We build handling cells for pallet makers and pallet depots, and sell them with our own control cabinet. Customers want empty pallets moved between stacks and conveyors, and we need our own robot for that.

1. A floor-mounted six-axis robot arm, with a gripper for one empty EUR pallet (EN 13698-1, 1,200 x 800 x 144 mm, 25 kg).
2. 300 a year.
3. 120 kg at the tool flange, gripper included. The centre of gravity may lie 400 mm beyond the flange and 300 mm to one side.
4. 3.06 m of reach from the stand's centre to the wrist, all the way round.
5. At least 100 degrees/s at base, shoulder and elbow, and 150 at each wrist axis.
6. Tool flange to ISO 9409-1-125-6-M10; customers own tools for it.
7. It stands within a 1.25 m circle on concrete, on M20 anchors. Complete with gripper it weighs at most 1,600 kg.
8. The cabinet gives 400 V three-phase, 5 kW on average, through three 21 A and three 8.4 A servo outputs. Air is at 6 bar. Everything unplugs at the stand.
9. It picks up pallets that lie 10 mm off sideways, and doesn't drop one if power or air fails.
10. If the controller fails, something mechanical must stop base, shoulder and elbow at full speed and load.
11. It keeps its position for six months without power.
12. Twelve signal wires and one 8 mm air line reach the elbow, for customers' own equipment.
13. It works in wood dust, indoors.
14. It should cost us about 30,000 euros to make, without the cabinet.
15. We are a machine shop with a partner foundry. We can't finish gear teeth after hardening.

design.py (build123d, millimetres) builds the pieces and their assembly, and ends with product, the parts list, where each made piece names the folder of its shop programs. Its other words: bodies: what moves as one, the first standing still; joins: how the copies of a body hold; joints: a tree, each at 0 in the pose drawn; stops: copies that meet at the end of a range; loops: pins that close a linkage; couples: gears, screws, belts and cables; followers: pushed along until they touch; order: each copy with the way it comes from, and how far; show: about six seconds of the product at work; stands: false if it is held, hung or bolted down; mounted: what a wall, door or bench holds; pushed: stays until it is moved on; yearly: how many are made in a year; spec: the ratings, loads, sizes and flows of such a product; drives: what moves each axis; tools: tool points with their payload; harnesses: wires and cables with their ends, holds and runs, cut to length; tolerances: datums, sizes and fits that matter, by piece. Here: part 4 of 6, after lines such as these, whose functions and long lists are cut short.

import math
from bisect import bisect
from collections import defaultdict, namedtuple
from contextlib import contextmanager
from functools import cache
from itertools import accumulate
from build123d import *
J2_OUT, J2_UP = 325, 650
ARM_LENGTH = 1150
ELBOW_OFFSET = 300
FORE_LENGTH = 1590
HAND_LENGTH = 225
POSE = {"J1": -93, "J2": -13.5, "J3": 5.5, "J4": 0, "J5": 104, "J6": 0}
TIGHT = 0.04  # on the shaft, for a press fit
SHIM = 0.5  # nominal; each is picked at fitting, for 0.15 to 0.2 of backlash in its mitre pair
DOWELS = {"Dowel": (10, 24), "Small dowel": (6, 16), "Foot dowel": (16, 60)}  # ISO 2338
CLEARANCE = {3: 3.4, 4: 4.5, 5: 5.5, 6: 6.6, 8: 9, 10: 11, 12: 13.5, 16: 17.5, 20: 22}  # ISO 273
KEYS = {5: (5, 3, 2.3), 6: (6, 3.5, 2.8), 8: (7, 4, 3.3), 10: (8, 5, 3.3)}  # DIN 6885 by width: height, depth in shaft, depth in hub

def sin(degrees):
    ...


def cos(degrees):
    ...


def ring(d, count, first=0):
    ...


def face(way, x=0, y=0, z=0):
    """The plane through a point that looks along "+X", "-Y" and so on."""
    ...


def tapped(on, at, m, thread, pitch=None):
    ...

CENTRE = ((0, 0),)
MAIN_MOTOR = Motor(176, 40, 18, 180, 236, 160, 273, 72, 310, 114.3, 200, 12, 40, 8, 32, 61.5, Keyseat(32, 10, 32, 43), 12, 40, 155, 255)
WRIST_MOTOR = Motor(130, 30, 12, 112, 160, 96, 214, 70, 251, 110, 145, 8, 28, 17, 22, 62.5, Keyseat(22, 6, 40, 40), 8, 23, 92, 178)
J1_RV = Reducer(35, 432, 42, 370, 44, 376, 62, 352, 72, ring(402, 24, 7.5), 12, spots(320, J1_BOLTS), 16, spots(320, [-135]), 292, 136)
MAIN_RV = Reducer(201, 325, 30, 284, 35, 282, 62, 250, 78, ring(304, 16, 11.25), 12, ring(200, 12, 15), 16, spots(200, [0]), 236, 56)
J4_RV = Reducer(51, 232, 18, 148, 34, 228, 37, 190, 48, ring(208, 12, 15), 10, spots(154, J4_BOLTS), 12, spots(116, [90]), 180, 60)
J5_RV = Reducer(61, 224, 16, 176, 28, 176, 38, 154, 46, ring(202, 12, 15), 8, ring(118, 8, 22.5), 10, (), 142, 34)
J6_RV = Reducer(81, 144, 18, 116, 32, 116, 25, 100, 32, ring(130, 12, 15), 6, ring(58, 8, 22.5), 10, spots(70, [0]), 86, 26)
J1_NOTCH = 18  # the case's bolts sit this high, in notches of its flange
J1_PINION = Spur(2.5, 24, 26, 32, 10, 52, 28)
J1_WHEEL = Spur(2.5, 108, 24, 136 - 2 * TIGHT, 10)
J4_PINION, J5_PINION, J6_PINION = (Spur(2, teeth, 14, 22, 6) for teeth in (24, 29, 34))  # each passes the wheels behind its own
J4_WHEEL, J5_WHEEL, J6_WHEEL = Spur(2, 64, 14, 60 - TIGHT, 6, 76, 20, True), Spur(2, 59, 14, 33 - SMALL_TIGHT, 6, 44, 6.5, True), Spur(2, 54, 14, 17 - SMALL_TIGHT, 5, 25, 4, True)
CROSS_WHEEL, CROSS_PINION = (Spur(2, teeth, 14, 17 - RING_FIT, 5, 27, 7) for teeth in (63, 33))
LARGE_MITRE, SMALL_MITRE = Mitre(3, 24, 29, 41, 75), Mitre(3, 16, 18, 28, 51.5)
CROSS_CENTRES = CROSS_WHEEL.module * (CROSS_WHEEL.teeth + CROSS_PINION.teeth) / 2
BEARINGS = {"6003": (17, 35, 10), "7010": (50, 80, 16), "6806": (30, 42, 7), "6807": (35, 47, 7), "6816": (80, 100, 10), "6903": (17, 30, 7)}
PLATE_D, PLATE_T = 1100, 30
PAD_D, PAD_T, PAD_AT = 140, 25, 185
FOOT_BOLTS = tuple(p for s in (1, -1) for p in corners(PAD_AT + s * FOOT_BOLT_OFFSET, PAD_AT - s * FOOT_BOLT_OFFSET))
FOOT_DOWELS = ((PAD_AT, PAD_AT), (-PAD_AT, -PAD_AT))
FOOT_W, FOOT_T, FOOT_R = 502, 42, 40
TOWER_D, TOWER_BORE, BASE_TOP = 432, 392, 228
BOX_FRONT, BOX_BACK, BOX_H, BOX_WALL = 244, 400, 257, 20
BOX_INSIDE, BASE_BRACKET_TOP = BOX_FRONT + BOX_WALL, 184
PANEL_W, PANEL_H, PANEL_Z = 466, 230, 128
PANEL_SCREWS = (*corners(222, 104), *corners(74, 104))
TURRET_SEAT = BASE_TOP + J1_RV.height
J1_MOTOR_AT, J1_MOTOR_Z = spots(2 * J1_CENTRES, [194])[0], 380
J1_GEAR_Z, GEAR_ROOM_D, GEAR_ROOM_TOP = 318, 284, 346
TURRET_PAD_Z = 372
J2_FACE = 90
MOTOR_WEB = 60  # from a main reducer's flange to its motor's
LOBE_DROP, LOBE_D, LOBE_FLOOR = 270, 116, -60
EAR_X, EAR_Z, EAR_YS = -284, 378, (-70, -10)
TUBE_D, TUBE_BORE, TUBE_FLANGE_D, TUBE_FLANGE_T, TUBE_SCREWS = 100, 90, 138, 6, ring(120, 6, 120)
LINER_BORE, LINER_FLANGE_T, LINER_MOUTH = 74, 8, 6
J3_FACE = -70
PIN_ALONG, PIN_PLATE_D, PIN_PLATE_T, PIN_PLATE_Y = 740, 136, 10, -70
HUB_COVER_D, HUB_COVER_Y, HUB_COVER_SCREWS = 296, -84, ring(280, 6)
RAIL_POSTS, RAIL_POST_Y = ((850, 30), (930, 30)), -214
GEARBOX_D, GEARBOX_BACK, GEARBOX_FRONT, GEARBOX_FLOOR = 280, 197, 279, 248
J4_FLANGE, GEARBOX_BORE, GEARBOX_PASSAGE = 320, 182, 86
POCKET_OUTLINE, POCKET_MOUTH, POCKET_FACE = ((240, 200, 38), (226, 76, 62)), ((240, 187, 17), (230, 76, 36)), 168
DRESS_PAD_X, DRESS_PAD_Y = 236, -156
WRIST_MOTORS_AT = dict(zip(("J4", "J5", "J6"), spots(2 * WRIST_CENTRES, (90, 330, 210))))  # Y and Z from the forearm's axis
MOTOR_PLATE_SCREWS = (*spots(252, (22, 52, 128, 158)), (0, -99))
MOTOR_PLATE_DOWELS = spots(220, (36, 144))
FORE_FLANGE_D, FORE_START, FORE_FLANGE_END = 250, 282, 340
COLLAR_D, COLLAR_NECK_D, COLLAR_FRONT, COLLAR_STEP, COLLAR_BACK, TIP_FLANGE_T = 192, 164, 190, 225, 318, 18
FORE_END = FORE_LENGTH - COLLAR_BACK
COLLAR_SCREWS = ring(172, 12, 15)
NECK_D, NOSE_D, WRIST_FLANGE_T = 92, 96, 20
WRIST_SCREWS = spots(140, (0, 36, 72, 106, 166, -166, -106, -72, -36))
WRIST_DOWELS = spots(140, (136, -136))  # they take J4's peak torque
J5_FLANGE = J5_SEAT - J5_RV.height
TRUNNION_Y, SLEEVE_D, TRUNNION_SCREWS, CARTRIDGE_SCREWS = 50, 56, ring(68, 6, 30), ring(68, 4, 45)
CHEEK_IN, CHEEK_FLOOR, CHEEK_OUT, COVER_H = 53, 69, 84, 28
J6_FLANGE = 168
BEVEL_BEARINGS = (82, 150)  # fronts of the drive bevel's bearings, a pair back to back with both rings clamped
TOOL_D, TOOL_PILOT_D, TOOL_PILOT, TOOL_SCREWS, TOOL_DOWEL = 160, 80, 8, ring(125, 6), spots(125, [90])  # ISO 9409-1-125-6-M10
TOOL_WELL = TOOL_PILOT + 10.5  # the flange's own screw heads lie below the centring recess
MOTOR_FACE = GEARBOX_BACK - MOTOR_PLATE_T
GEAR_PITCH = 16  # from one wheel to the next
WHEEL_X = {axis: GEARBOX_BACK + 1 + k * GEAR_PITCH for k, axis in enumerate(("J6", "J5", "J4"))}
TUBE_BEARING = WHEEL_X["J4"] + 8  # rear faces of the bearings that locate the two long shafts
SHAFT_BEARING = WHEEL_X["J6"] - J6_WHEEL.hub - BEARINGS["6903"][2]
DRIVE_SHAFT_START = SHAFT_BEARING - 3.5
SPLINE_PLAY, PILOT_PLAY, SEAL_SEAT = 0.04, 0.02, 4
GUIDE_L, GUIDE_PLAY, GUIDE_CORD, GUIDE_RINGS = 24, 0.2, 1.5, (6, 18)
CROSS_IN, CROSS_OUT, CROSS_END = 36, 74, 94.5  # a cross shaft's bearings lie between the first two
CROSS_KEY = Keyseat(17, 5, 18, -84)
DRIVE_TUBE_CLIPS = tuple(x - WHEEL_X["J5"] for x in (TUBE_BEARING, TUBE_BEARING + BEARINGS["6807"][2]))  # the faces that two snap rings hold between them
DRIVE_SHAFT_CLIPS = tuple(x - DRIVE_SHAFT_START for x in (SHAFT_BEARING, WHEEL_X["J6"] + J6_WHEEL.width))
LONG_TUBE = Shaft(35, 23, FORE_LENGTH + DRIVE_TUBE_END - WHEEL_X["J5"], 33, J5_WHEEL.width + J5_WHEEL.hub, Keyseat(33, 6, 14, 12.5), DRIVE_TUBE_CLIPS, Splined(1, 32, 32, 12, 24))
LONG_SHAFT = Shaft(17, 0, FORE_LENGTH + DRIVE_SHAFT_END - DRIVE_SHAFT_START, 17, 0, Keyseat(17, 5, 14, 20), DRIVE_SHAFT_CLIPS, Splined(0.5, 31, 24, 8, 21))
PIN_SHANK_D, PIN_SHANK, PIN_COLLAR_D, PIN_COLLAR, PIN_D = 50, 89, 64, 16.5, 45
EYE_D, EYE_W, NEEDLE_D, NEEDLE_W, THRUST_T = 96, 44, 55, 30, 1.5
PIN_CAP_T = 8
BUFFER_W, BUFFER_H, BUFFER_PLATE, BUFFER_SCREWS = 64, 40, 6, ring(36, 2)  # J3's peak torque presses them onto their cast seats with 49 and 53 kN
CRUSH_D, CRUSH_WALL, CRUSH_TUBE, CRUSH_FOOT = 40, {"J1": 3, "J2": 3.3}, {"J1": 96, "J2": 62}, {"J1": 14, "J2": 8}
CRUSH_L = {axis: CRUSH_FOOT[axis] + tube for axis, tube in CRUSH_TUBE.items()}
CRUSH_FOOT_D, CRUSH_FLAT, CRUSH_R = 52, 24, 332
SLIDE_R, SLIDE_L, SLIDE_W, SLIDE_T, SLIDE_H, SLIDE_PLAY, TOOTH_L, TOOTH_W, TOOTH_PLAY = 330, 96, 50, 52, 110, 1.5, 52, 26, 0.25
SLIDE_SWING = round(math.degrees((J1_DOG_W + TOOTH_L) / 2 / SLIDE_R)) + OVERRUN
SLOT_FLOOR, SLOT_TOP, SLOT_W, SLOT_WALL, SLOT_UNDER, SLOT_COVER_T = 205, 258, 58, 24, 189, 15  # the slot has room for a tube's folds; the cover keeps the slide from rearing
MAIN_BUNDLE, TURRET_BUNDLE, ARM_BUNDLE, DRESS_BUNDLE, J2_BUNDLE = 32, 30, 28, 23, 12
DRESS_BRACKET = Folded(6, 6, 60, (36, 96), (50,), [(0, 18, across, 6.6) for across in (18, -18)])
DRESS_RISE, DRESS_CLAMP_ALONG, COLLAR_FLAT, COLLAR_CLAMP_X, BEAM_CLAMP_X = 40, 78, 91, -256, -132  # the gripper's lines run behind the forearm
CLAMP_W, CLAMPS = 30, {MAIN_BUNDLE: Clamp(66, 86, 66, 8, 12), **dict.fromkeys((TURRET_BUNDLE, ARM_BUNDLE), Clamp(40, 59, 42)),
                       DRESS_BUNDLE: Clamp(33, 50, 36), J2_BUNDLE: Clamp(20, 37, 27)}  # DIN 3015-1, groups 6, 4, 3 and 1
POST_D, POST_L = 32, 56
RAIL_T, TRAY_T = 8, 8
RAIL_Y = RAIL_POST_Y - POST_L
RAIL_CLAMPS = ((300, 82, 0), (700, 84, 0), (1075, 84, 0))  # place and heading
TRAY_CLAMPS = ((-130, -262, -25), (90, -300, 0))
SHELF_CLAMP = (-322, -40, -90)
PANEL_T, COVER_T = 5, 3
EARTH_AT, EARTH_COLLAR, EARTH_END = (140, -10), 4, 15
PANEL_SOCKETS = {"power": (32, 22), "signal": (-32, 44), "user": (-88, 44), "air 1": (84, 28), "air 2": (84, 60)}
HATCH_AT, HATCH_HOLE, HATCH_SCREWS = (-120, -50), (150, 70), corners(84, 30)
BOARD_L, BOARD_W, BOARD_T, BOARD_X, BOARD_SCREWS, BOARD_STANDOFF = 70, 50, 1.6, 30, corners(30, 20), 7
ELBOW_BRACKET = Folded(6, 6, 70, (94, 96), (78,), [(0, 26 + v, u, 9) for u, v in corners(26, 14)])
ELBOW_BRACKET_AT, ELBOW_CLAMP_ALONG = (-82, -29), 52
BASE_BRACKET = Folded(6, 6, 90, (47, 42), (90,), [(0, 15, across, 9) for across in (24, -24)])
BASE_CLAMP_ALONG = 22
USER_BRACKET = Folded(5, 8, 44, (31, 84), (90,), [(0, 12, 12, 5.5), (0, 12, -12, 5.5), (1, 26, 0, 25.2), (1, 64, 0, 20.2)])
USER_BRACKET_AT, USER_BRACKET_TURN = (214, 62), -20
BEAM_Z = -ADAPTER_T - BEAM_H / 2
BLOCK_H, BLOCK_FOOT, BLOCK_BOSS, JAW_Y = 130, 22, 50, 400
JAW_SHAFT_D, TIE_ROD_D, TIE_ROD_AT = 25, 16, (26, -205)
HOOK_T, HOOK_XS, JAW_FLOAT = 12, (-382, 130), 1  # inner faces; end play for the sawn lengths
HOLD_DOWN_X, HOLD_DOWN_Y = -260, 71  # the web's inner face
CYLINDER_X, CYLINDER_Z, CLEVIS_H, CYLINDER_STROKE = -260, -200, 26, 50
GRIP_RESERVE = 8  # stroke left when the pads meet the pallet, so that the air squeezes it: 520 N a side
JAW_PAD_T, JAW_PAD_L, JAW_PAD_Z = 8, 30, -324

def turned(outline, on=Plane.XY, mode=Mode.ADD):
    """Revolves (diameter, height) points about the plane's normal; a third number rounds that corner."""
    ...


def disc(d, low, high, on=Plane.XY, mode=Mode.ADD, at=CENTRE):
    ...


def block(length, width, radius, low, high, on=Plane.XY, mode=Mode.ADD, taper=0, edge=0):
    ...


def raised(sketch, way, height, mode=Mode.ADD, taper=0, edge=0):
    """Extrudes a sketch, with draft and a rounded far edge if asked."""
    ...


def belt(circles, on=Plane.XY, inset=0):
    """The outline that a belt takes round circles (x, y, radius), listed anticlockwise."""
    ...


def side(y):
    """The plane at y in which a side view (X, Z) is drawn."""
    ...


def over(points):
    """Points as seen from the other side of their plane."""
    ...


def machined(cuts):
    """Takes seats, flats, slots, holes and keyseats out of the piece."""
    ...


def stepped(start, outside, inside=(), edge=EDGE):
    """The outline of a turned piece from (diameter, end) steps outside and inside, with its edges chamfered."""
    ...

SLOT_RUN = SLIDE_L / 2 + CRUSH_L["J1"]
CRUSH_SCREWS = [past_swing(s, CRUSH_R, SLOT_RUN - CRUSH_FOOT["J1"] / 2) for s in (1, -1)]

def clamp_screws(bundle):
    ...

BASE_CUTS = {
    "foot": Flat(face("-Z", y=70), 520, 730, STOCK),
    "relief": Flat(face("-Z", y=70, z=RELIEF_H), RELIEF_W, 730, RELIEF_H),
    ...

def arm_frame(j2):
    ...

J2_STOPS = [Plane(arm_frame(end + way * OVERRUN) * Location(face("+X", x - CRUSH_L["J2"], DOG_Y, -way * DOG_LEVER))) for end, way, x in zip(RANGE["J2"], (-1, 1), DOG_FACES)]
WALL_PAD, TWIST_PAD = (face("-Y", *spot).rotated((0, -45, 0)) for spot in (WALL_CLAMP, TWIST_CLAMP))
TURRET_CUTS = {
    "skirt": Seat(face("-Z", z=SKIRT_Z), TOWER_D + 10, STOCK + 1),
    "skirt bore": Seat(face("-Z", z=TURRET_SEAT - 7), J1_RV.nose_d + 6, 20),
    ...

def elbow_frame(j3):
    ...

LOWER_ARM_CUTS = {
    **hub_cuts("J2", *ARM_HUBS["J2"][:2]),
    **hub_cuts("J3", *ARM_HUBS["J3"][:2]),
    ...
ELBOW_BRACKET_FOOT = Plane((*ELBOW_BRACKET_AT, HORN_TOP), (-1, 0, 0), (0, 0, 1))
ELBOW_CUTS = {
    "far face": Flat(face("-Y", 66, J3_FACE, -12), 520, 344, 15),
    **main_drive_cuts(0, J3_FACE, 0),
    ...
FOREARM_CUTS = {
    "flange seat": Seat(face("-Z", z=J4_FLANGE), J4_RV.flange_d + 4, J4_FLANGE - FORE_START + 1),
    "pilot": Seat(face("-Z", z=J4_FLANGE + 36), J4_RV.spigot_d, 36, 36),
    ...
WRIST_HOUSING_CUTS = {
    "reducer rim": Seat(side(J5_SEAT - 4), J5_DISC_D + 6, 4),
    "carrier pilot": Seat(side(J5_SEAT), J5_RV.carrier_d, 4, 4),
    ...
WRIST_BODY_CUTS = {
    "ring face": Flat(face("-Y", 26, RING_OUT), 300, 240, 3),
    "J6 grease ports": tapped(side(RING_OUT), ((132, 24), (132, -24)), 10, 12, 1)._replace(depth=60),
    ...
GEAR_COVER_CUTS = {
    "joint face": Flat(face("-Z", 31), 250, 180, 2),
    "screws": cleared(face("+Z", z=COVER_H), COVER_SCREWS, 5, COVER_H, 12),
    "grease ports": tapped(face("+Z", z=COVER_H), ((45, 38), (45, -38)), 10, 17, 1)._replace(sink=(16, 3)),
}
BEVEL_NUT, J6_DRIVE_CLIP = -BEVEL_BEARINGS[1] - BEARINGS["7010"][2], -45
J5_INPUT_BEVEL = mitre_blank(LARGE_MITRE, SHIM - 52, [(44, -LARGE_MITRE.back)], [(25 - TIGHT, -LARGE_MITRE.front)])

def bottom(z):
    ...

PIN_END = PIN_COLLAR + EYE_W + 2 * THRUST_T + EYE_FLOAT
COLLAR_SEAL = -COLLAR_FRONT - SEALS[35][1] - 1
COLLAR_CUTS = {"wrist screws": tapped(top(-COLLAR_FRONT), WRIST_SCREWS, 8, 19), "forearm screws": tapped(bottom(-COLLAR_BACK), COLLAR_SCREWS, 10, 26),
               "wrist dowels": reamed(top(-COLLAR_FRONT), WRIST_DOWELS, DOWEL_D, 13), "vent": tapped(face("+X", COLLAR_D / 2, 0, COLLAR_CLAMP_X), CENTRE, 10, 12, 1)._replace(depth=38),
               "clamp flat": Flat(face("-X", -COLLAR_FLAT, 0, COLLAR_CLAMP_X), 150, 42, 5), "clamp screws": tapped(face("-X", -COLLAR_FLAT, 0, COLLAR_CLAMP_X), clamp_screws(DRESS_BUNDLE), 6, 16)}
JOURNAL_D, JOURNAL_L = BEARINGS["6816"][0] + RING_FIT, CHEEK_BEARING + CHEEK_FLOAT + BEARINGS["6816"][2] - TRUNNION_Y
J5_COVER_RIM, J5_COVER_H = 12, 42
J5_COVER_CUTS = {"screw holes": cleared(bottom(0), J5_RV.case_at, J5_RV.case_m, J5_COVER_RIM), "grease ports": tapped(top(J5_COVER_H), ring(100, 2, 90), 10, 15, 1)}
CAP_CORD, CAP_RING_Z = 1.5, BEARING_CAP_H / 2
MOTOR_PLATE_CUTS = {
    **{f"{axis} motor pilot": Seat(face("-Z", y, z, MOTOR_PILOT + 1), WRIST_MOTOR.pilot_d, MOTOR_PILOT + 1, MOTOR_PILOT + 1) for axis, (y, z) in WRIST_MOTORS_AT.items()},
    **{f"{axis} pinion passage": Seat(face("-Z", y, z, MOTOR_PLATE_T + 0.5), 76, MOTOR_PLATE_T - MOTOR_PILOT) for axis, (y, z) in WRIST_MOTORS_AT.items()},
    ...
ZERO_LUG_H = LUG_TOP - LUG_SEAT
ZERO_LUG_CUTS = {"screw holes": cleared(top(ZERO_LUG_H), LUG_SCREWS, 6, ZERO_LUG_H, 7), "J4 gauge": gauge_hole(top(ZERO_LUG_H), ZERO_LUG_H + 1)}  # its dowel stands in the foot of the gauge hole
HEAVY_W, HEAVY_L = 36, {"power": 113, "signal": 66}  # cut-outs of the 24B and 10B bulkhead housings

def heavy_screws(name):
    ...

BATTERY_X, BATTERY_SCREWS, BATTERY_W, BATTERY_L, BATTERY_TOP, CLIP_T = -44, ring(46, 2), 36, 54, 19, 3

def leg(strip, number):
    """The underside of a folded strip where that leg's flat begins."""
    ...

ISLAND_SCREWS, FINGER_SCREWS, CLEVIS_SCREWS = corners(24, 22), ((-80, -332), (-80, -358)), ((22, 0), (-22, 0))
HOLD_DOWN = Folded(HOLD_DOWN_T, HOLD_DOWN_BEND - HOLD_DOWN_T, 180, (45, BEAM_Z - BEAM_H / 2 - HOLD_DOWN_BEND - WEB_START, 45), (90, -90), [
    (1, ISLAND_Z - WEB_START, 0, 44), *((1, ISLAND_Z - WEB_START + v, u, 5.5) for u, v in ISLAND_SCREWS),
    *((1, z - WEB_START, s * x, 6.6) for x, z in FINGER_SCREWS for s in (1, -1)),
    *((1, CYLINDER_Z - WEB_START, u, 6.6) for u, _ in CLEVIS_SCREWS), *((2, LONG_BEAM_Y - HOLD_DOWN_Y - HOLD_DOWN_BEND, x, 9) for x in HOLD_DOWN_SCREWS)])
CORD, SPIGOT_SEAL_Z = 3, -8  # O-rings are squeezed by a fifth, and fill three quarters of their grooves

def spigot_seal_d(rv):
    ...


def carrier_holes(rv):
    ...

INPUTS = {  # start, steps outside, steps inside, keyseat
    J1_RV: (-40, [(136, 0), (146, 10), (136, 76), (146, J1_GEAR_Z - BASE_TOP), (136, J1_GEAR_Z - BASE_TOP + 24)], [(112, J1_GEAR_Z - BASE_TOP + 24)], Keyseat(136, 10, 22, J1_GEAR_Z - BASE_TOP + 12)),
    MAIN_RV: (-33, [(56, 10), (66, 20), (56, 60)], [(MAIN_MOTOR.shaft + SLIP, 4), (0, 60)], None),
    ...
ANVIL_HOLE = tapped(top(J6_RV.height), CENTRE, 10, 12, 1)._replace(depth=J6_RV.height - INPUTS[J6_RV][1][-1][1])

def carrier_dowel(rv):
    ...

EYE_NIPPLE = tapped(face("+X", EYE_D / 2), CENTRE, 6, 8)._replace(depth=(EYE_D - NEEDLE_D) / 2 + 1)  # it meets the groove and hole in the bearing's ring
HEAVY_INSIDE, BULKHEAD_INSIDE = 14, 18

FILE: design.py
@cache
def make_battery():
    with BuildPart() as piece:
        block(BATTERY_W, BATTERY_L, 4, CLIP_T, BATTERY_TOP, edge=3)
    return piece.part


@cache
def make_battery_clip():
    with BuildPart() as piece:
        block(54, BATTERY_L + 2, 3, 0, CLIP_T)
        block(BATTERY_W + 4, 20, 1, 0, BATTERY_TOP - 3)
        block(BATTERY_W - TIGHT, BATTERY_L, 0, CLIP_T, BATTERY_TOP, mode=Mode.SUBTRACT)
        disc(CLEARANCE[3], 0, CLIP_T, mode=Mode.SUBTRACT, at=BATTERY_SCREWS)
    return piece.part


CYLINDER_D, CYLINDER_BORE, CYLINDER_ROD_D, CYLINDER_ROOM, CYLINDER_PORTS, PORT_OUT = 57, 50, 20, 55, (46, 134), 40
CYLINDER_PIVOT = HOLD_DOWN_Y + HOLD_DOWN.thickness + CLEVIS_H
CYLINDER_RUN = (JAW_Y + TIE_ROD_AT[0] - CYLINDER_PIVOT, BEAM_Z + TIE_ROD_AT[1] - CYLINDER_Z)
CLEVIS_HOLES = tapped(bottom(0), CLEVIS_SCREWS, 6, 8)


@cache
def make_cylinder_clevis():
    with BuildPart() as piece:
        block(58, 30, 4, 0, 8)
        for s in (1, -1):
            raised(belt(((0, CLEVIS_H, 11), (0, 13, 12)), face("+X", 8.1 * s)), (s, 0, 0), 6)
        disc(10, -16, 16, face("+X", z=CLEVIS_H))
        machined([CLEVIS_HOLES])
    return piece.part


@cache
def make_cylinder_barrel():
    """Its pivot is X; the ports look along -Y."""
    with BuildPart() as piece:
        raised(belt(((0, 0, 12), (0, 24, 13)), face("+X", -8)), (1, 0, 0), 16)
        turned(stepped(24, [(CYLINDER_D, 150), (30, 172)], edge=2))
        block(14, 10, 1, CYLINDER_ROOM, CYLINDER_ROOM + 60, face("+Z", CYLINDER_D / 2 + 4))  # the position switch
        disc(14, 0, PORT_OUT, side(0), at=[(0, z) for z in CYLINDER_PORTS])
        turned(stepped(CYLINDER_ROOM, [(CYLINDER_BORE, CYLINDER_ROOM + 20 + CYLINDER_STROKE), (CYLINDER_ROD_D + 0.1, 173)], edge=0), mode=Mode.SUBTRACT)
        disc(10.06, -8, 8, face("+X"), Mode.SUBTRACT)
    return piece.part


@cache
def make_cylinder_rod():
    eye = math.hypot(*CYLINDER_RUN)
    with BuildPart() as piece:
        turned(stepped(CYLINDER_ROOM + GRIP_RESERVE, [(CYLINDER_BORE - 0.1, CYLINDER_ROOM + GRIP_RESERVE + 20), (CYLINDER_ROD_D, eye - 10)]))
        disc(38, -10.5, 10.5, face("+X", z=eye))
        disc(TIE_ROD_D + 0.08, -11, 11, face("+X", z=eye), Mode.SUBTRACT)
    return piece.part


ISLAND_W, ISLAND_TOP, SENSOR_SCREWS = 60, 42, ((0, 10), (0, -10))
ISLAND_INLETS = {"air": (-14, 45), "signals": (-14, 10), "sensor": (14, -50)}
ISLAND_HOLES = [*(tapped(face(way).offset(HOLD_DOWN_Y), ISLAND_SCREWS, 5, 12) for way in ("+Y", "-Y")), tapped(face("+X", ISLAND_W / 2, 0, -10), SENSOR_SCREWS, 3, 10)]


@cache
def make_valve_island():
    with BuildPart() as piece:
        block(ISLAND_W, 58, 3, -HOLD_DOWN_Y, HOLD_DOWN_Y, side(0))
        disc(14, 0, ISLAND_TOP, at=tuple(ISLAND_INLETS.values()))
        machined(ISLAND_HOLES)
    return piece.part


@cache
def make_jaw_pad():
    with BuildPart() as piece:
        block(JAW_PAD_L, HOOK_T, 1, 0, JAW_PAD_T)
    return piece.part


@cache
def make_pallet_sensor():
    with BuildPart() as piece:
        block(20, 32, 2, 0, 12)
        disc(CLEARANCE[3], 0, 12, mode=Mode.SUBTRACT, at=SENSOR_SCREWS)
    return piece.part


@cache
def make_pallet():
    """EN 13698-1; its deck is at Z = 0."""
    with BuildPart() as piece:
        for y, width in ((0, 145), (163.75, 100), (-163.75, 100), (327.5, 145), (-327.5, 145)):
            block(1200, width, 0, -22, 0, face("+Z", y=y))
        for x in (-527.5, 0, 527.5):
            block(145, 800, 0, -44, -22, face("+Z", x))
        for y, width in ((0, 145), (350, 100), (-350, 100)):
            for x in (-527.5, 0, 527.5):
                block(145, width, 0, -122, -44, face("+Z", x, y))
            block(1200, width, 0, -144, -122, face("+Z", y=y))
    return piece.part


# ================================================================ frames

BASE = Pos(0, 0, PLATE_T + PAD_T)
TURRET = BASE * Rot(0, 0, POSE["J1"] - 90)  # at zero the arm points away from the connector box
ARM = TURRET * arm_frame(POSE["J2"])
ELBOW = ARM * elbow_frame(POSE["J3"])
GEARBOX = ELBOW * Pos(0, 0, ELBOW_OFFSET)
FORE = GEARBOX * Rot(POSE["J4"], 0, 0)
WRIST = FORE * Pos(FORE_LENGTH, 0, 0)
HAND = WRIST * Rot(0, POSE["J5"], 0)
TOOL = HAND * Rot(POSE["J6"], 0, 0)
GRIP = TOOL * Location(Plane((HAND_LENGTH, 0, 0), (0, 0, -1), (-1, 0, 0)))


def at(frame, way, x=0, y=0, z=0, turn=0):
    return frame * Location(face(way, x, y, z)) * Rot(0, 0, turn)


# ================================================================ fitting, in the order of assembly

PLACES, BODIES, JOINS, STEPS = defaultdict(list), defaultdict(list), [], [[]]


def point(place, x=0, y=0, z=0):
    return list((place * Pos(x, y, z)).position)


def heading(place, x=0, y=0, z=0):
    return list(((place * Pos(x, y, z)).position - place.position).normalized())


def copy_of(piece, link, place):
    PLACES[piece].append(place)
    BODIES[link].append(f"{piece}-{len(PLACES[piece])}")
    return BODIES[link][-1]


def step(copies, place, travel):
    """They come in against the place's Z; along it if the travel is negative."""
    STEPS[-1].append({"put": list(copies), **({"from": heading(place, z=travel), "travel": abs(travel)} if STEPS[-1] else {})})


def put(piece, link, place, travel=60, points=CENTRE, way=None, pressed_on=None):
    copies = [copy_of(piece, link, place * Pos(*p)) for p in points]
    step(copies, way or place, travel)
    JOINS.extend([c, pressed_on, "press"] for c in copies if pressed_on)
    return copies[0]


@contextmanager
def aside(name, place, travel):
    """What is put inside is built on the bench, and then fitted as one."""
    STEPS.append([])
    yield
    steps = STEPS.pop()
    STEPS[-1].append({"group": name, "steps": steps})
    step(["@" + name], place, travel)


def screws(m, length, link, place, points=CENTRE, lift=0, travel=0):
    return put(f"Screw M{m}x{length}", link, place * Pos(0, 0, lift), travel or length + 2, points)


def screws_in(holes, length, link, frame, lift, travel=0):
    """Screws whose heads bear lift above their tapped holes."""
    return screws(holes.tap, length, link, frame * Location(holes.on), holes.at, lift, travel)


def plugs_in(holes, link, frame):
    put("Grease plug", link, frame * Location(holes.on) * Pos(0, 0, -holes.sink[1] if holes.sink else 0), 12, holes.at)


def key_in(seat, link, shaft, on):
    put(f"Key {seat.width}x{seat.length}", link, at(shaft, "+X", seat.shaft / 2 - KEYS[seat.width][1], 0, seat.middle), 6, pressed_on=on)


def taper_plug_in(hole, link, frame, sunk=0.5):
    put("Taper plug", link, frame * Location(hole.on) * Pos(0, 0, -sunk), 12)


def dowels(link, place, points, on, name="Dowel"):
    put(name, link, place * Pos(0, 0, -DOWELS[name][1] / 2), DOWELS[name][1] + 6, points, pressed_on=on)


def o_ring(d, link, place):
    put(f"O ring {d - CORD:.0f}", link, place * Pos(0, 0, -0.3 * CORD), 80)


def bearing(name, inner_link, outer_link, place, travel, shaft, bonded_in=None):
    """Pressed on its shaft only. Where no shoulder keeps the outer ring in, retaining compound does."""
    rings = copy_of(f"Bearing {name} inner", inner_link, place), copy_of(f"Bearing {name} outer", outer_link, place)
    step(rings, place, travel)
    JOINS.extend([a, b, kind] for a, b, kind in zip(rings, (shaft, bonded_in), ("press", "glue")) if b)


def reducer(size, rv, links, case, carrier, shaft):
    parts = [copy_of(f"{size} reducer {part}", link, place) for part, link, place in zip(("case", "carrier", "input"), links, (case, carrier, shaft))]
    step(parts, case, 1)
    put(f"O ring {spigot_seal_d(rv) - CORD:.0f}", links[0], case * Pos(0, 0, SPIGOT_SEAL_Z), -60)
    o_ring(rv.seal_d, links[1], carrier * Pos(0, 0, rv.height))
    return parts


def motor(axis, link, place, rotor=None):
    size, spec = ("Main", MAIN_MOTOR) if axis < "J4" else ("Wrist", WRIST_MOTOR)
    parts = [copy_of(f"{size} motor {part}", link, place) for part in ("stator", "brake", "encoder")] + [copy_of(f"{size} motor rotor", f"{axis} rotor", rotor or place)]
    step(parts, place, 1)
    o_ring(spec.pilot_d + 10, link, place)
    key_in(spec.key, f"{axis} rotor", rotor or place, parts[3])
    MOTORS[axis] = (spec, place, parts)


def motor_screws(axis, link, length):
    spec, place, _ = MOTORS[axis]
    screws(spec.bolt, length, link, at(place, "-Z"), ring(spec.bolt_circle, 4, 45), spec.flange)


def in_mesh(place, teeth, mate, mate_teeth, contact=None):
    """The place turned about its Z until its teeth lie in the mate's gaps."""
    def bearing_of(frame, target):
        seen = (frame.inverse() * Pos(target)).position
        angle = math.degrees(math.atan2(seen.Y, seen.X))
        return angle, Vector(heading(frame, -sin(angle), cos(angle)))
    (own, own_run), (other, other_run) = bearing_of(place, contact or mate.position), bearing_of(mate, contact or place.position)
    return place * Rot(0, 0, own - (180 + math.copysign(1, own_run.dot(other_run)) * other * mate_teeth) / teeth)


def mitred(place, mate, gear):
    return in_mesh(place, gear.teeth, mate, gear.teeth, Vector(point(place, z=-20)) + Vector(heading(mate, z=-1)) * 20)


def end_screw(m, length, link, place):
    put(f"Large washer M{m}", link, place, 20)
    screws(m, length, link, place, lift=LARGE_WASHERS[m][2])


def clamp(name, bundle, link, place, length):
    """Puts the lower half; the harness runs through it along the place's Y."""
    put(f"Harness clamp {bundle}", link, place)
    if CLAMPS[bundle].lining:
        put("Clamp insert", link, place, 40)
    OPEN_CLAMPS[name] = bundle, link, place, length


def close_clamps(holds):
    """Puts the upper halves on the harness that has been laid, and screws them down."""
    for name in list(OPEN_CLAMPS):
        bundle, link, place, length = OPEN_CLAMPS.pop(name)
        size = CLAMPS[bundle]
        upper = [put(piece, link, at(place, "-Z", z=size.height), -40) for piece in ["Clamp insert"] * bool(size.lining) + [f"Harness clamp {bundle}"]]
        screws(6, length, link, place, clamp_screws(bundle), size.height - size.sink)
        holds[name] = {"by": upper[0], "at": point(place, z=size.height / 2), "along": heading(place, y=1)}


def bulkhead(name, piece, thread, link, place, thickness):
    SOCKETS[name] = (put(piece, link, place, 30), at(place, "-Z", z=-BULKHEAD_INSIDE))
    put(f"Lock nut M{thread}", link, at(place, "-Z", z=-thickness), 20)


LARGE_WASHERS = {6: (6.6, 22, 2), 8: (9, 28, 3), 12: (13.5, 44, 4)}  # DIN 440
WASHER = (13, 24, 2.5)  # ISO 7089 M12, 300 HV
MOTORS, OPEN_CLAMPS, ARM_HOLDS, DRESS_HOLDS, SOCKETS = {}, {}, {}, {}, {}

# Floor plate, base and J1
put("Floor plate", "base", Location())
for quarter in range(4):
    put("Foot pad", "base", Rot(0, 0, 90 * quarter) * Pos(PAD_AT, PAD_AT, PLATE_T))
dowels("base", Pos(0, 0, PLATE_T + PAD_T / 2), FOOT_DOWELS, "Floor plate-1", "Foot dowel")
with aside("base", BASE, 100):
    put("Base", "base", BASE)
    put("Bottom cover", "base", BASE * Location(BASE_CUTS["cover screws"].on))
    screws_in(BASE_CUTS["cover screws"], 12, "base", BASE, COVER_T)
    taper_plug_in(BASE_CUTS["J1 drain"], "base", BASE, 1)
    put("Shaft seal 100", "base", BASE * Location(BASE_CUTS["seal seat"].on), 80, pressed_on="Base-1")
screws(20, 90, "base", BASE, FOOT_BOLTS, FOOT_T - 2)
put("Stop slide", "stop slide", BASE * Pos(0, SLIDE_R, SLOT_FLOOR))
with aside("slide cover", BASE, 120):
    put("Slide cover", "base", BASE * Pos(0, 0, SLOT_TOP))
    for end in (-1, 1):
        put("J1 crush tube", "base", BASE * Rot(0, 0, end * SLIDE_SWING) * Location(Plane((-end * SLOT_RUN, CRUSH_R, SLOT_TOP - CRUSH_FLAT), (0, end, 0), (end, 0, 0))), -30, way=BASE)
    for spot in CRUSH_SCREWS:
        end_screw(6, 30, "base", BASE * Pos(*spot, SLOT_TOP + SLOT_COVER_T))
screws_in(BASE_CUTS["slot screws"], 35, "base", BASE, SLOT_COVER_T)
J1_SHAFT = TURRET * Pos(0, 0, BASE_TOP)
with aside("J1 reducer", BASE, 120):  # on the bench, where a ring backs the input shaft and an anvil the carrier, so that no bearing takes the press
    J1_PARTS = reducer("J1", J1_RV, ("base", "turret", "J1 input"), BASE * Pos(0, 0, BASE_TOP), J1_SHAFT, J1_SHAFT)
    dowels("turret", TURRET * Pos(0, 0, TURRET_SEAT), J1_RV.dowel, J1_PARTS[1])
    key_in(INPUTS[J1_RV][3], "J1 input", J1_SHAFT, J1_PARTS[2])
    put("J1 wheel", "J1 input", TURRET * Pos(0, 0, J1_GEAR_Z), pressed_on=J1_PARTS[2])
screws_in(BASE_CUTS["reducer screws"], 40, "base", BASE, J1_NOTCH)
put("Turret", "turret", TURRET, 150)
screws(16, 70, "turret", TURRET, J1_RV.carrier_at, J1_MOTOR_Z - TURRET_CUTS["carrier screws"].sink[1])
plugs_in(TURRET_CUTS["J1 grease ports"], "turret", TURRET)
for number in (1, 2):
    put("J2 crush tube", "turret", TURRET * Location(J2_STOPS[number - 1]), 30)
    screws_in(TURRET_CUTS[f"stop screw {number}"], 20, "turret", TURRET, CRUSH_FOOT["J2"], CRUSH_L["J2"] + 15)
TUBE_TOP = TURRET * Pos(0, 0, TURRET_PAD_Z + TUBE_FLANGE_T)
put("Cable tube", "turret", TURRET * Pos(0, 0, TURRET_PAD_Z), 240)
screws(6, 16, "turret", TUBE_TOP, TUBE_SCREWS[1::2])
put("Tube liner", "turret", TUBE_TOP, 240)
screws(6, 25, "turret", TUBE_TOP, TUBE_SCREWS[::2], LINER_FLANGE_T)
J1_MOTOR = at(TURRET, "-Z", *J1_MOTOR_AT, J1_MOTOR_Z, 90)
with aside("J1 motor", TURRET, 100):
    rotor = in_mesh(J1_MOTOR, J1_PINION.teeth, J1_SHAFT, J1_WHEEL.teeth)
    motor("J1", "turret", J1_MOTOR, rotor)
    put("J1 pinion", "J1 rotor", at(rotor, "-Z", z=J1_MOTOR_Z - J1_GEAR_Z), -70)
    put("Large washer M12", "J1 rotor", rotor * Pos(0, 0, J1_MOTOR_Z - J1_GEAR_Z), 20)
    put("Low screw", "J1 rotor", PLACES["Large washer M12"][0] * Pos(0, 0, LARGE_WASHERS[12][2]), 30)
motor_screws("J1", "turret", 35)


def main_drive(axis, link, follower, frame, cuts, carrier, motor_turn):
    case = frame * Location(cuts["reducer face"].on)
    place = at(case, "+Z", z=-MOTOR_WEB, turn=motor_turn)
    with aside(f"{axis} reducer", case, 120):
        parts = reducer("Main", MAIN_RV, (link, follower, f"{axis} rotor"), case, carrier, case * Rot(0, 0, motor_turn))
        dowels(follower, carrier * Pos(0, 0, MAIN_RV.height), MAIN_RV.dowel, parts[1])
    screws_in(cuts["reducer screws"], 50, link, frame, MAIN_RV.flange)
    plugs_in(cuts["grease ports"], link, frame)
    with aside(f"{axis} motor", place, -140):
        motor(axis, link, place)
    motor_screws(axis, link, 40)
    return parts


# J2, lower arm and balancer
J2_PARTS = main_drive("J2", "turret", "lower arm", TURRET, TURRET_CUTS, at(ARM, "-Y", y=J2_FACE), -90)
LOWER_PIN, UPPER_PIN = TURRET * Location(TURRET_CUTS["pin face"].on), ARM * Location(LOWER_ARM_CUTS["pin face"].on)
put("Balancer pin", "turret", LOWER_PIN, 100, pressed_on="Turret-1")
put("Pin cap", "turret", at(TURRET, "+Y", J2_OUT, LOBE_FLOOR, J2_UP - LOBE_DROP), 330)
screws(12, 35, "turret", PLACES["Pin cap"][0], lift=PIN_CAP_T)
put("Lower arm", "lower arm", ARM, 400, way=UPPER_PIN)
screws(16, 60, "lower arm", ARM * Location(LOWER_ARM_CUTS["J2 bolt face"].on), MAIN_RV.carrier_at)
put("Hub cover", "lower arm", at(ARM, "-Y", y=HUB_COVER_Y))
screws_in(LOWER_ARM_CUTS["cover screws"], 12, "lower arm", ARM, COVER_T)
put("Balancer pin", "lower arm", UPPER_PIN, 100, pressed_on="Lower arm-1")
put("Pin plate", "lower arm", at(ARM, "+Y", PIN_ALONG, PIN_PLATE_Y), 100)
screws(12, 30, "lower arm", PLACES["Pin plate"][0], lift=PIN_PLATE_T)
EYES = [Vector(point(pin, z=(PIN_COLLAR + PIN_END) / 2)) for pin in (LOWER_PIN, UPPER_PIN)]
BARREL, ROD = (Location(Plane(eye, Vector(heading(TURRET, y=1)).cross(EYES[1] - EYES[0]), EYES[1] - EYES[0])) for eye in EYES)
PINS = {"turret": LOWER_PIN, "lower arm": UPPER_PIN}
for link, pin in PINS.items():
    put("Thrust washer", link, pin * Pos(0, 0, PIN_COLLAR))
with aside("balancer", UPPER_PIN, 80):
    step([copy_of("Balancer barrel", "balancer barrel", BARREL), copy_of("Balancer rod", "balancer rod", ROD)], BARREL, 1)
    for part, place in (("barrel", BARREL), ("rod", ROD)):
        put("Needle bearing", f"balancer {part}", at(place, "+Y", y=-NEEDLE_W / 2), pressed_on=f"Balancer {part}-1")
        for way in ("+Y", "-Y"):  # lips outward, so that old grease can be pumped out
            put("Shaft seal 45", f"balancer {part}", at(place, way) * Pos(0, 0, NEEDLE_W / 2), 20, pressed_on=f"Balancer {part}-1")
        put("Grease nipple", f"balancer {part}", place * Location(EYE_NIPPLE.on), 10)
for link, pin in PINS.items():
    put("Thrust washer", link, pin * Pos(0, 0, PIN_END - THRUST_T))
    put("Pin cap", link, pin * Pos(0, 0, PIN_END))
    screws(12, 25, link, pin, lift=PIN_END + PIN_CAP_T)

# Where the teeth of the wrist's gear trains stand, from each reducer back to its motor
J4_SHAFT = at(GEARBOX, "-X", J4_FLANGE)
J5_SHAFT, J5_BEVEL = at(WRIST, "+Y", y=J5_FLANGE), at(WRIST, "+Y")
TUBE_BEVEL = mitred(at(WRIST, "+X"), J5_BEVEL, LARGE_MITRE)
J6_SHAFT, J6_BEVEL = at(HAND, "+X", J6_FLANGE), at(HAND, "-X", CROSS_CENTRES)
SECOND_CROSS = mitred(at(HAND, "-Y", CROSS_CENTRES), J6_BEVEL, SMALL_MITRE)
FIRST_CROSS = in_mesh(at(WRIST, "-Y"), CROSS_WHEEL.teeth, SECOND_CROSS, CROSS_PINION.teeth)
SHAFT_BEVEL = mitred(at(WRIST, "+X"), FIRST_CROSS, SMALL_MITRE)
TUBE_LINE, SHAFT_LINE = (bevel * Pos(0, 0, -FORE_LENGTH) for bevel in (TUBE_BEVEL, SHAFT_BEVEL))
DRIVE_TUBE, DRIVE_SHAFT = TUBE_LINE * Pos(0, 0, WHEEL_X["J5"]), SHAFT_LINE * Pos(0, 0, DRIVE_SHAFT_START)
FORWARD = at(FORE, "+X")

# Elbow with J3 and J4
with aside("elbow", at(ELBOW, "+Y"), 300):
    put("Elbow housing", "elbow", ELBOW)
    J3_PARTS = main_drive("J3", "elbow", "lower arm", ELBOW, ELBOW_CUTS, at(ARM, "-Y", ARM_LENGTH, J3_FACE), 180)
    with aside("J4 reducer", FORWARD, 100):
        J4_PARTS = reducer("J4", J4_RV, ("forearm", "elbow", "J4 input"), at(FORE, "-X", J4_FLANGE), J4_SHAFT, J4_SHAFT)
        key_in(INPUTS[J4_RV][3], "J4 input", J4_SHAFT, J4_PARTS[2])
        dowels("elbow", J4_SHAFT * Pos(0, 0, J4_RV.height), J4_RV.dowel, J4_PARTS[1])
    put("Washer M12", "elbow", at(GEARBOX, "-X", GEARBOX_FLOOR), 70, J4_RV.carrier_at)
    screws(12, 45, "elbow", at(GEARBOX, "-X", GEARBOX_FLOOR), J4_RV.carrier_at, WASHER[2])
    put("J4 wheel", "J4 input", at(GEARBOX, "+X", WHEEL_X["J4"]), -60, pressed_on=J4_PARTS[2])
    dowels("elbow", at(GEARBOX, "-X", GEARBOX_BACK), over(MOTOR_PLATE_DOWELS), "Elbow housing-1")
    plugs_in(ELBOW_CUTS["J4 grease ports"], "elbow", ELBOW)
    for end in ("lower", "upper"):
        put("J3 stop pad", "elbow", ELBOW * Location(ELBOW_CUTS[f"{end} stop screws"].on), 30)
        screws_in(ELBOW_CUTS[f"{end} stop screws"], 20, "elbow", ELBOW, BUFFER_PLATE)
screws(16, 60, "lower arm", ARM * Location(LOWER_ARM_CUTS["J3 bolt face"].on), MAIN_RV.carrier_at)

# Forearm and its two shafts
with aside("forearm", FORWARD, 100):
    put("Forearm", "forearm", FORWARD)
    put("Shaft seal 35", "forearm", FORWARD * Location(FOREARM_CUTS["seal seat"].on), 110, pressed_on="Forearm-1")
    for port in ("grease port", "vent"):
        taper_plug_in(FOREARM_CUTS[port], "forearm", FORWARD)
screws(10, 40, "forearm", FORWARD, J4_RV.case_at, FORE_FLANGE_END)
dowels("forearm", FORWARD * Location(FOREARM_CUTS["lug dowel"].on), CENTRE, "Forearm-1", "Small dowel")
put("Zero lug", "forearm", FORWARD * Location(FOREARM_CUTS["lug screws"].on))
screws_in(FOREARM_CUTS["lug screws"], 25, "forearm", FORWARD, ZERO_LUG_H - ZERO_LUG_CUTS["screw holes"].sink[1])

# A fitting sleeve covers splines, keyseats and grooves while a seal's lip passes them.
with aside("J5 tube", FORWARD, -1300):
    put("J5 drive tube", "J5 tube", DRIVE_TUBE)
    for third, travel in ((1, -470), (2, 470)):
        guide = DRIVE_TUBE * Pos(0, 0, round(third * LONG_TUBE.length / 3))
        with aside(f"guide {third}", guide, travel):
            put("Shaft guide", "J5 tube", guide)
            for z, way in zip(GUIDE_RINGS, (-12, 12)):
                put("Guide ring", "J5 tube", guide * Pos(0, 0, z), way, pressed_on="J5 drive tube-1")
    put("Circlip 35", "J5 tube", DRIVE_TUBE * Pos(0, 0, DRIVE_TUBE_CLIPS[1]), -35)
    bearing("6807", "J5 tube", "J4 input", at(GEARBOX, "+X", TUBE_BEARING), -35, "J5 drive tube-1")
    put("Circlip 35", "J5 tube", at(DRIVE_TUBE, "-Z", z=DRIVE_TUBE_CLIPS[0]), 25)
    key_in(LONG_TUBE.key, "J5 tube", DRIVE_TUBE, "J5 drive tube-1")
put("Circlip 47", "J4 input", at(GEARBOX, "-X", TUBE_BEARING), 40)
put("J5 wheel", "J5 tube", DRIVE_TUBE, -60, pressed_on="J5 drive tube-1")
put("J6 drive shaft", "J6 shaft", DRIVE_SHAFT, 1320)
for mouth in (at(DRIVE_TUBE, "-Z"), at(DRIVE_TUBE, "+Z", z=LONG_TUBE.length)):
    put("Shaft seal 17", "J5 tube", mouth * Pos(0, 0, -SEAL_SEAT), 100, pressed_on="J5 drive tube-1")
put("Circlip 17", "J6 shaft", DRIVE_SHAFT * Pos(0, 0, DRIVE_SHAFT_CLIPS[1]), -35)
key_in(LONG_SHAFT.key, "J6 shaft", DRIVE_SHAFT, "J6 drive shaft-1")
put("J6 wheel", "J6 shaft", at(SHAFT_LINE, "-Z", z=WHEEL_X["J6"] + J6_WHEEL.width), pressed_on="J6 drive shaft-1")
put("Motor plate", "elbow", at(GEARBOX, "+X", MOTOR_FACE), -40)
screws(8, 20, "elbow", at(GEARBOX, "-X", MOTOR_FACE), over(MOTOR_PLATE_SCREWS), -MOTOR_PLATE_CUTS["plate screws"].sink[1])
bearing("6903", "J6 shaft", "elbow", at(GEARBOX, "+X", SHAFT_BEARING), -30, "J6 drive shaft-1")
put("Circlip 17", "J6 shaft", at(DRIVE_SHAFT, "-Z", z=DRIVE_SHAFT_CLIPS[0]), 20)


def cross_unit(housing, link, shaft_link, place, shaft):
    """A cross shaft in its two bearings. The trunnion brings the cheek's bearing along."""
    with aside(shaft_link, place, 100):
        put(housing, link, place)
        if housing == "Trunnion":
            bearing("6816", link, "wrist", at(place, "-Z", z=JOURNAL_L), 50, "Trunnion-1")
        name = f"Cross shaft-{len(PLACES['Cross shaft']) + 1}"
        bearing("6003", shaft_link, link, at(shaft, "-Z", z=-CROSS_IN), -30, name)
        put("Cross spacer", shaft_link, at(shaft, "-Z", z=-CROSS_IN - BEARINGS["6003"][2]), 40)
        bearing("6003", shaft_link, link, at(shaft, "+Z", z=-CROSS_OUT), -30, name)
        put("Shim 17", shaft_link, shaft * Pos(0, 0, -CROSS_IN), 20)
        put("Cross shaft", shaft_link, shaft, 80)
        key_in(CROSS_KEY, shaft_link, shaft, name)


# Wrist. Its splines enter one after the other, while the two long shafts can still be turned by hand.
with aside("wrist", FORWARD, 220):
    put("Wrist housing", "forearm", WRIST)
    put("Shim 76", "forearm", at(WRIST, "+X", -BEVEL_BEARINGS[0]), -120)  # it sets the mesh
    with aside("drive bevels", FORWARD, -200):
        put("J5 drive bevel", "J5 bevel", TUBE_BEVEL)
        bearing("7010", "J5 bevel", "forearm", at(WRIST, "-X", -BEVEL_BEARINGS[0]), 110, "J5 drive bevel-1")
        put("Bearing spacer", "J5 bevel", at(WRIST, "+X", -BEVEL_BEARINGS[1]), -100)
        put("Outer spacer", "forearm", at(WRIST, "+X", -BEVEL_BEARINGS[1]), -100)
        bearing("7010", "J5 bevel", "forearm", at(WRIST, "-X", -BEVEL_BEARINGS[1]), 40, "J5 drive bevel-1")
        put("Bearing nut", "J5 bevel", at(WRIST, "-X", BEVEL_NUT), 20)
        with aside("inner bevel", FORWARD, 40):
            put("J6 drive bevel", "J6 bevel", SHAFT_BEVEL)
            for count in (1, 0):
                bearing("6806", "J6 bevel", "J5 bevel", at(WRIST, "+X", J6_DRIVE_CLIP + count * BEARINGS["6806"][2]), -30, "J6 drive bevel-1", "J5 drive bevel-1")
            put("Circlip 30", "J6 bevel", at(WRIST, "-X", J6_DRIVE_CLIP), 20)
    put("Shim 76", "forearm", at(WRIST, "-X", BEVEL_NUT), 30)  # it is picked so that the collar's spigot nips the outer rings by 0.03
    with aside("collar", FORWARD, -60):
        put("Collar", "forearm", at(WRIST, "+X"))
        dowels("forearm", at(WRIST, "+X", -COLLAR_FRONT), WRIST_DOWELS, "Collar-1")
        put("Shaft seal 35", "forearm", at(WRIST, "+X", COLLAR_SEAL), pressed_on="Collar-1")
        taper_plug_in(COLLAR_CUTS["vent"], "forearm", at(WRIST, "+X"))
    screws(8, 35, "forearm", at(WRIST, "+X", -COLLAR_FRONT), WRIST_SCREWS, WRIST_FLANGE_T)  # before the fork covers them
    for port in ("grease inlet", "grease outlet"):
        taper_plug_in(WRIST_HOUSING_CUTS[port], "forearm", WRIST, 0)
    put("Wrist body", "wrist", HAND, 220, way=J6_SHAFT)
    put("Shaft seal 80", "wrist", HAND * Location(WRIST_BODY_CUTS["seal seat"].on), 50, pressed_on="Wrist body-1")
    cross_unit("Trunnion", "forearm", "first cross shaft", at(WRIST, "+Y", y=TRUNNION_Y), FIRST_CROSS)
    screws_in(WRIST_HOUSING_CUTS["trunnion screws"], 30, "forearm", WRIST, CROSS_OUT - TRUNNION_Y)
    with aside("J5 reducer", J5_SHAFT, -100):
        J5_PARTS = reducer("J5", J5_RV, ("wrist", "forearm", "J5 input"), at(HAND, "+Y", y=J5_FLANGE), J5_SHAFT, J5_SHAFT)
        put("Shim 25", "J5 input", J5_BEVEL * Pos(0, 0, min(z for _, z in J5_INPUT_BEVEL) - SHIM), 30)
        key_in(INPUTS[J5_RV][3], "J5 input", J5_SHAFT, J5_PARTS[2])
        put("J5 input bevel", "J5 input", J5_BEVEL, 40, pressed_on=J5_PARTS[2])
    screws(10, 70, "forearm", J5_SHAFT * Location(carrier_holes(J5_RV).on), J5_RV.carrier_at, -carrier_holes(J5_RV).sink[1])
    put("J5 cover", "wrist", at(HAND, "-Y", y=J5_FLANGE))
    screws_in(WRIST_BODY_CUTS["ring screws"], 40, "wrist", HAND, J5_RV.flange + J5_COVER_RIM)
    plugs_in(J5_COVER_CUTS["grease ports"], "wrist", PLACES["J5 cover"][0])
    cross_unit("Bearing cartridge", "wrist", "second cross shaft", at(HAND, "+Y", CROSS_CENTRES, CHEEK_FLOOR), SECOND_CROSS)
    screws_in(WRIST_BODY_CUTS["cartridge screws"], 12, "wrist", HAND, CROSS_OUT - CHEEK_FLOOR)
    for piece, link, shaft in (("Cross wheel", "first cross shaft", FIRST_CROSS), ("Cross pinion", "second cross shaft", SECOND_CROSS)):  # both are keyed and 0.024 tight
        outer_face = -CROSS_OUT - CROSS_WHEEL.hub - CROSS_WHEEL.width
        own_link, on = ("cross wheel", None) if piece == "Cross wheel" else (link, "Cross shaft-2")
        put(piece, own_link, shaft * Pos(0, 0, outer_face), -40, pressed_on=on)
        end_screw(6, 12, link, at(shaft, "-Z", z=outer_face))
    put("Gear cover", "wrist", at(HAND, "+Y", y=CHEEK_OUT))
    screws_in(WRIST_BODY_CUTS["cover screws"], 25, "wrist", HAND, COVER_H - GEAR_COVER_CUTS["screws"].sink[1])
    plugs_in(GEAR_COVER_CUTS["grease ports"], "wrist", PLACES["Gear cover"][0])
    with aside("J6 reducer", J6_SHAFT, 80):
        J6_PARTS = reducer("J6", J6_RV, ("wrist", "flange", "J6 input"), J6_SHAFT, at(TOOL, "+X", J6_FLANGE), J6_SHAFT)
        put("Shim 17", "J6 input", J6_BEVEL * Pos(0, 0, -CROSS_IN), 30)
        key_in(INPUTS[J6_RV][3], "J6 input", J6_SHAFT, J6_PARTS[2])
        put("J6 input bevel", "J6 input", J6_BEVEL, 40, pressed_on=J6_PARTS[2])
        taper_plug_in(ANVIL_HOLE, "flange", at(TOOL, "+X", J6_FLANGE))
        dowels("flange", at(TOOL, "+X", J6_FLANGE + J6_RV.height), J6_RV.dowel, J6_PARTS[1], carrier_dowel(J6_RV))
    screws_in(WRIST_BODY_CUTS["J6 screws"], 30, "wrist", HAND, J6_RV.flange)
    plugs_in(WRIST_BODY_CUTS["J6 grease ports"], "wrist", HAND)
    with aside("tool flange", J6_SHAFT, 60):
        put("Tool flange", "flange", at(TOOL, "+X", HAND_LENGTH))
        dowels("flange", PLACES["Tool flange"][0], TOOL_DOWEL, "Tool flange-1")
    screws(10, 20, "flange", PLACES["Tool flange"][0], J6_RV.carrier_at, -TOOL_WELL)
for spot in COLLAR_SCREWS:
    screws(10, 40, "forearm", at(FORE, "-X", FORE_END), [spot], TIP_FLANGE_T)

# The three wrist motors
with aside("bearing cap", FORWARD, -20):
    put("Bearing cap", "elbow", at(GEARBOX, "+X", MOTOR_FACE))
    put("Cap ring", "elbow", at(GEARBOX, "+X", MOTOR_FACE + CAP_RING_Z), 12)
for axis, line, wheel, pinion in (("J6", SHAFT_LINE, J6_WHEEL, J6_PINION), ("J5", TUBE_LINE, J5_WHEEL, J5_PINION), ("J4", J4_SHAFT, J4_WHEEL, J4_PINION)):
    place = at(GEARBOX, "+X", MOTOR_FACE, *WRIST_MOTORS_AT[axis], 180 * (axis == "J6"))
    with aside(f"{axis} motor", FORWARD, -90):
        rotor, height = in_mesh(place, pinion.teeth, line, wheel.teeth), WRIST_MOTOR.shoulder
        motor(axis, "elbow", place, rotor)
        for level in WHEEL_X:
            put(f"{axis} pinion" if level == axis else "Pinion spacer", f"{axis} rotor", rotor * Pos(0, 0, height))
            height += pinion.width if level == axis else GEAR_PITCH
        end_screw(8, 20, f"{axis} rotor", rotor * Pos(0, 0, height))
    motor_screws(axis, "elbow", 25)

# Harness fittings
put("Post", "turret", TURRET * Location(TURRET_CUTS["post screws"].on), points=TURRET_CUTS["post screws"].at)
put("Harness shelf", "turret", TURRET * Pos(0, 0, EAR_Z + POST_L))
screws_in(TURRET_CUTS["post screws"], 80, "turret", TURRET, POST_L + TRAY_T)
clamp("shelf", TURRET_BUNDLE, "turret", at(TURRET, "+Z", *SHELF_CLAMP[:2], EAR_Z + POST_L + TRAY_T, SHELF_CLAMP[2] - 90), 50)
put("Harness tray", "turret", TURRET * Pos(0, 0, TURRET_PAD_Z))
screws_in(TURRET_CUTS["tray screws"], 20, "turret", TURRET, TRAY_T)
for number, (x, y, run) in enumerate(TRAY_CLAMPS, 1):
    clamp(f"tray {number}", ARM_BUNDLE, "turret", at(TURRET, "+Z", x, y, TURRET_PAD_Z + TRAY_T, run - 90), 50)
put("Post", "lower arm", at(ARM, "-Y", y=RAIL_POST_Y), points=RAIL_POSTS)
put("Harness rail", "lower arm", at(ARM, "-Y", y=RAIL_Y))
screws_in(LOWER_ARM_CUTS["post screws"], 80, "lower arm", ARM, POST_L + RAIL_T)
for number, (x, z, run) in enumerate(RAIL_CLAMPS, 1):
    clamp(f"rail {number}", ARM_BUNDLE, "lower arm", at(ARM, "-Y", x, RAIL_Y - RAIL_T, z, run - 90), 50)
put("Elbow bracket", "elbow", ELBOW * Location(ELBOW_BRACKET_FOOT))
screws_in(ELBOW_CUTS["bracket screws"], 20, "elbow", ELBOW, ELBOW_BRACKET.thickness)
clamp("elbow", ARM_BUNDLE, "elbow", at(PLACES["Elbow bracket"][0] * Location(leg(ELBOW_BRACKET, 1)), "+Z", ELBOW_CLAMP_ALONG, 0, ELBOW_BRACKET.thickness, 180), 50)
clamp("turret", MAIN_BUNDLE, "turret", TURRET * Location(TWIST_PAD), 65)
clamp("wall", J2_BUNDLE, "turret", TURRET * Location(WALL_PAD), 40)
ARM_LAID = STEPS[0][-1]["put"][0]
close_clamps(ARM_HOLDS)
BASE_FOOT = at(BASE, "-Y", 0, BOX_INSIDE + BASE_BRACKET.thickness, BASE_BRACKET_TOP, -90)
with aside("base clamp", BASE_FOOT, -200):  # closed on the harness outside the box, on a mark that lies untwisted at J1 = 0, then screwed in through the panel's opening
    put("Base bracket", "base", BASE_FOOT)
    clamp("base", MAIN_BUNDLE, "base", at(BASE_FOOT * Location(leg(BASE_BRACKET, 1)), "-Z", BASE_CLAMP_ALONG, turn=-90), 65)
    close_clamps(ARM_HOLDS)
screws_in(BASE_CUTS["bracket screws"], 20, "base", BASE, BASE_BRACKET.thickness)
put("Dress bracket", "elbow", at(GEARBOX, "-Y", DRESS_PAD_X, DRESS_PAD_Y, turn=DRESS_RISE) * Pos(-DRESS_BRACKET.legs[0] / 2, 0))
screws_in(ELBOW_CUTS["dress screws"], 16, "elbow", ELBOW, DRESS_BRACKET.thickness)
put("Elbow cover", "elbow", at(ELBOW, "-Y", y=POCKET_FACE + PANEL_T), -40)
screws_in(ELBOW_CUTS["cover screws"], 16, "elbow", ELBOW, PANEL_T)
USER_FOOT = at(ELBOW, "+Y", USER_BRACKET_AT[0], POCKET_FACE + PANEL_T, USER_BRACKET_AT[1], -USER_BRACKET_TURN)
put("User bracket", "elbow", USER_FOOT)
screws(5, 10, "elbow", USER_FOOT, [h[1:3] for h in USER_BRACKET.holes[:2]], USER_BRACKET.thickness)
for name, (_, along, _, hole) in zip(("user out", "air out"), USER_BRACKET.holes[2:]):
    bulkhead(name, "Air union" if "air" in name else "User socket", int(hole), "elbow", at(USER_FOOT * Location(leg(USER_BRACKET, 1)), "-Z", along), USER_BRACKET.thickness)

# Connector panel and battery
PANEL = at(BASE, "+Y", 0, BOX_BACK + PANEL_T, PANEL_Z)
with aside("panel", PANEL, 60):
    put("Connector panel", "base", PANEL * Pos(0, 0, -PANEL_T))
    for name, spot in PANEL_SOCKETS.items():
        if name in HEAVY_L:
            SOCKETS[name] = (put(f"{name.capitalize()} socket", "base", PANEL * Pos(*spot)), at(PANEL, "-Z", *spot, -HEAVY_INSIDE))
            screws(4, 10, "base", PANEL * Pos(*spot), heavy_screws(name), 4)
        else:
            bulkhead(name, *(("Air union", 20) if "air" in name else ("User socket", 25)), "base", PANEL * Pos(*spot), PANEL_T)
    EARTH = at(PANEL, "-Z", *EARTH_AT, -PANEL_T)
    put("Earth stud", "base", EARTH, 20)
    put("Nut", "base", PANEL * Pos(*EARTH_AT), 15)
    put("Nut", "base", EARTH * Pos(0, 0, EARTH_COLLAR + 1), 15)
screws(6, 16, "base", PANEL, PANEL_SCREWS)
HATCH = at(PANEL, "-Z", *HATCH_AT)
with aside("hatch", PANEL, 60):
    put("Battery hatch", "base", PANEL * Pos(*HATCH_AT))
    put("Board spacer", "base", HATCH * Pos(BOARD_X, 0), 20, BOARD_SCREWS)
    put("Battery board", "base", HATCH * Pos(BOARD_X, 0, BOARD_STANDOFF))
    screws(3, 12, "base", PLACES["Battery board"][0], BOARD_SCREWS, BOARD_T)
    put("Battery clip", "base", HATCH * Pos(BATTERY_X, 0))
    screws(3, 6, "base", PLACES["Battery clip"][0], BATTERY_SCREWS, CLIP_T)
    JOINS.append([put("Battery", "base", PLACES["Battery clip"][0]), "Battery clip-1", "clamp"])
screws(4, 8, "base", PANEL * Pos(*HATCH_AT), HATCH_SCREWS, COVER_T)

# Gripper
put("Centring ring", "flange", GRIP, -30)
SIDES = {"far": 1, "near": -1}
JAWS, CYLINDERS = {}, {}


def outward(s, x, y, z):
    """On the gripper's far or near side: Z looks outward and Y up."""
    return GRIP * Location(Plane((x, s * y, z), (-s, 0, 0), (0, s, 0)))
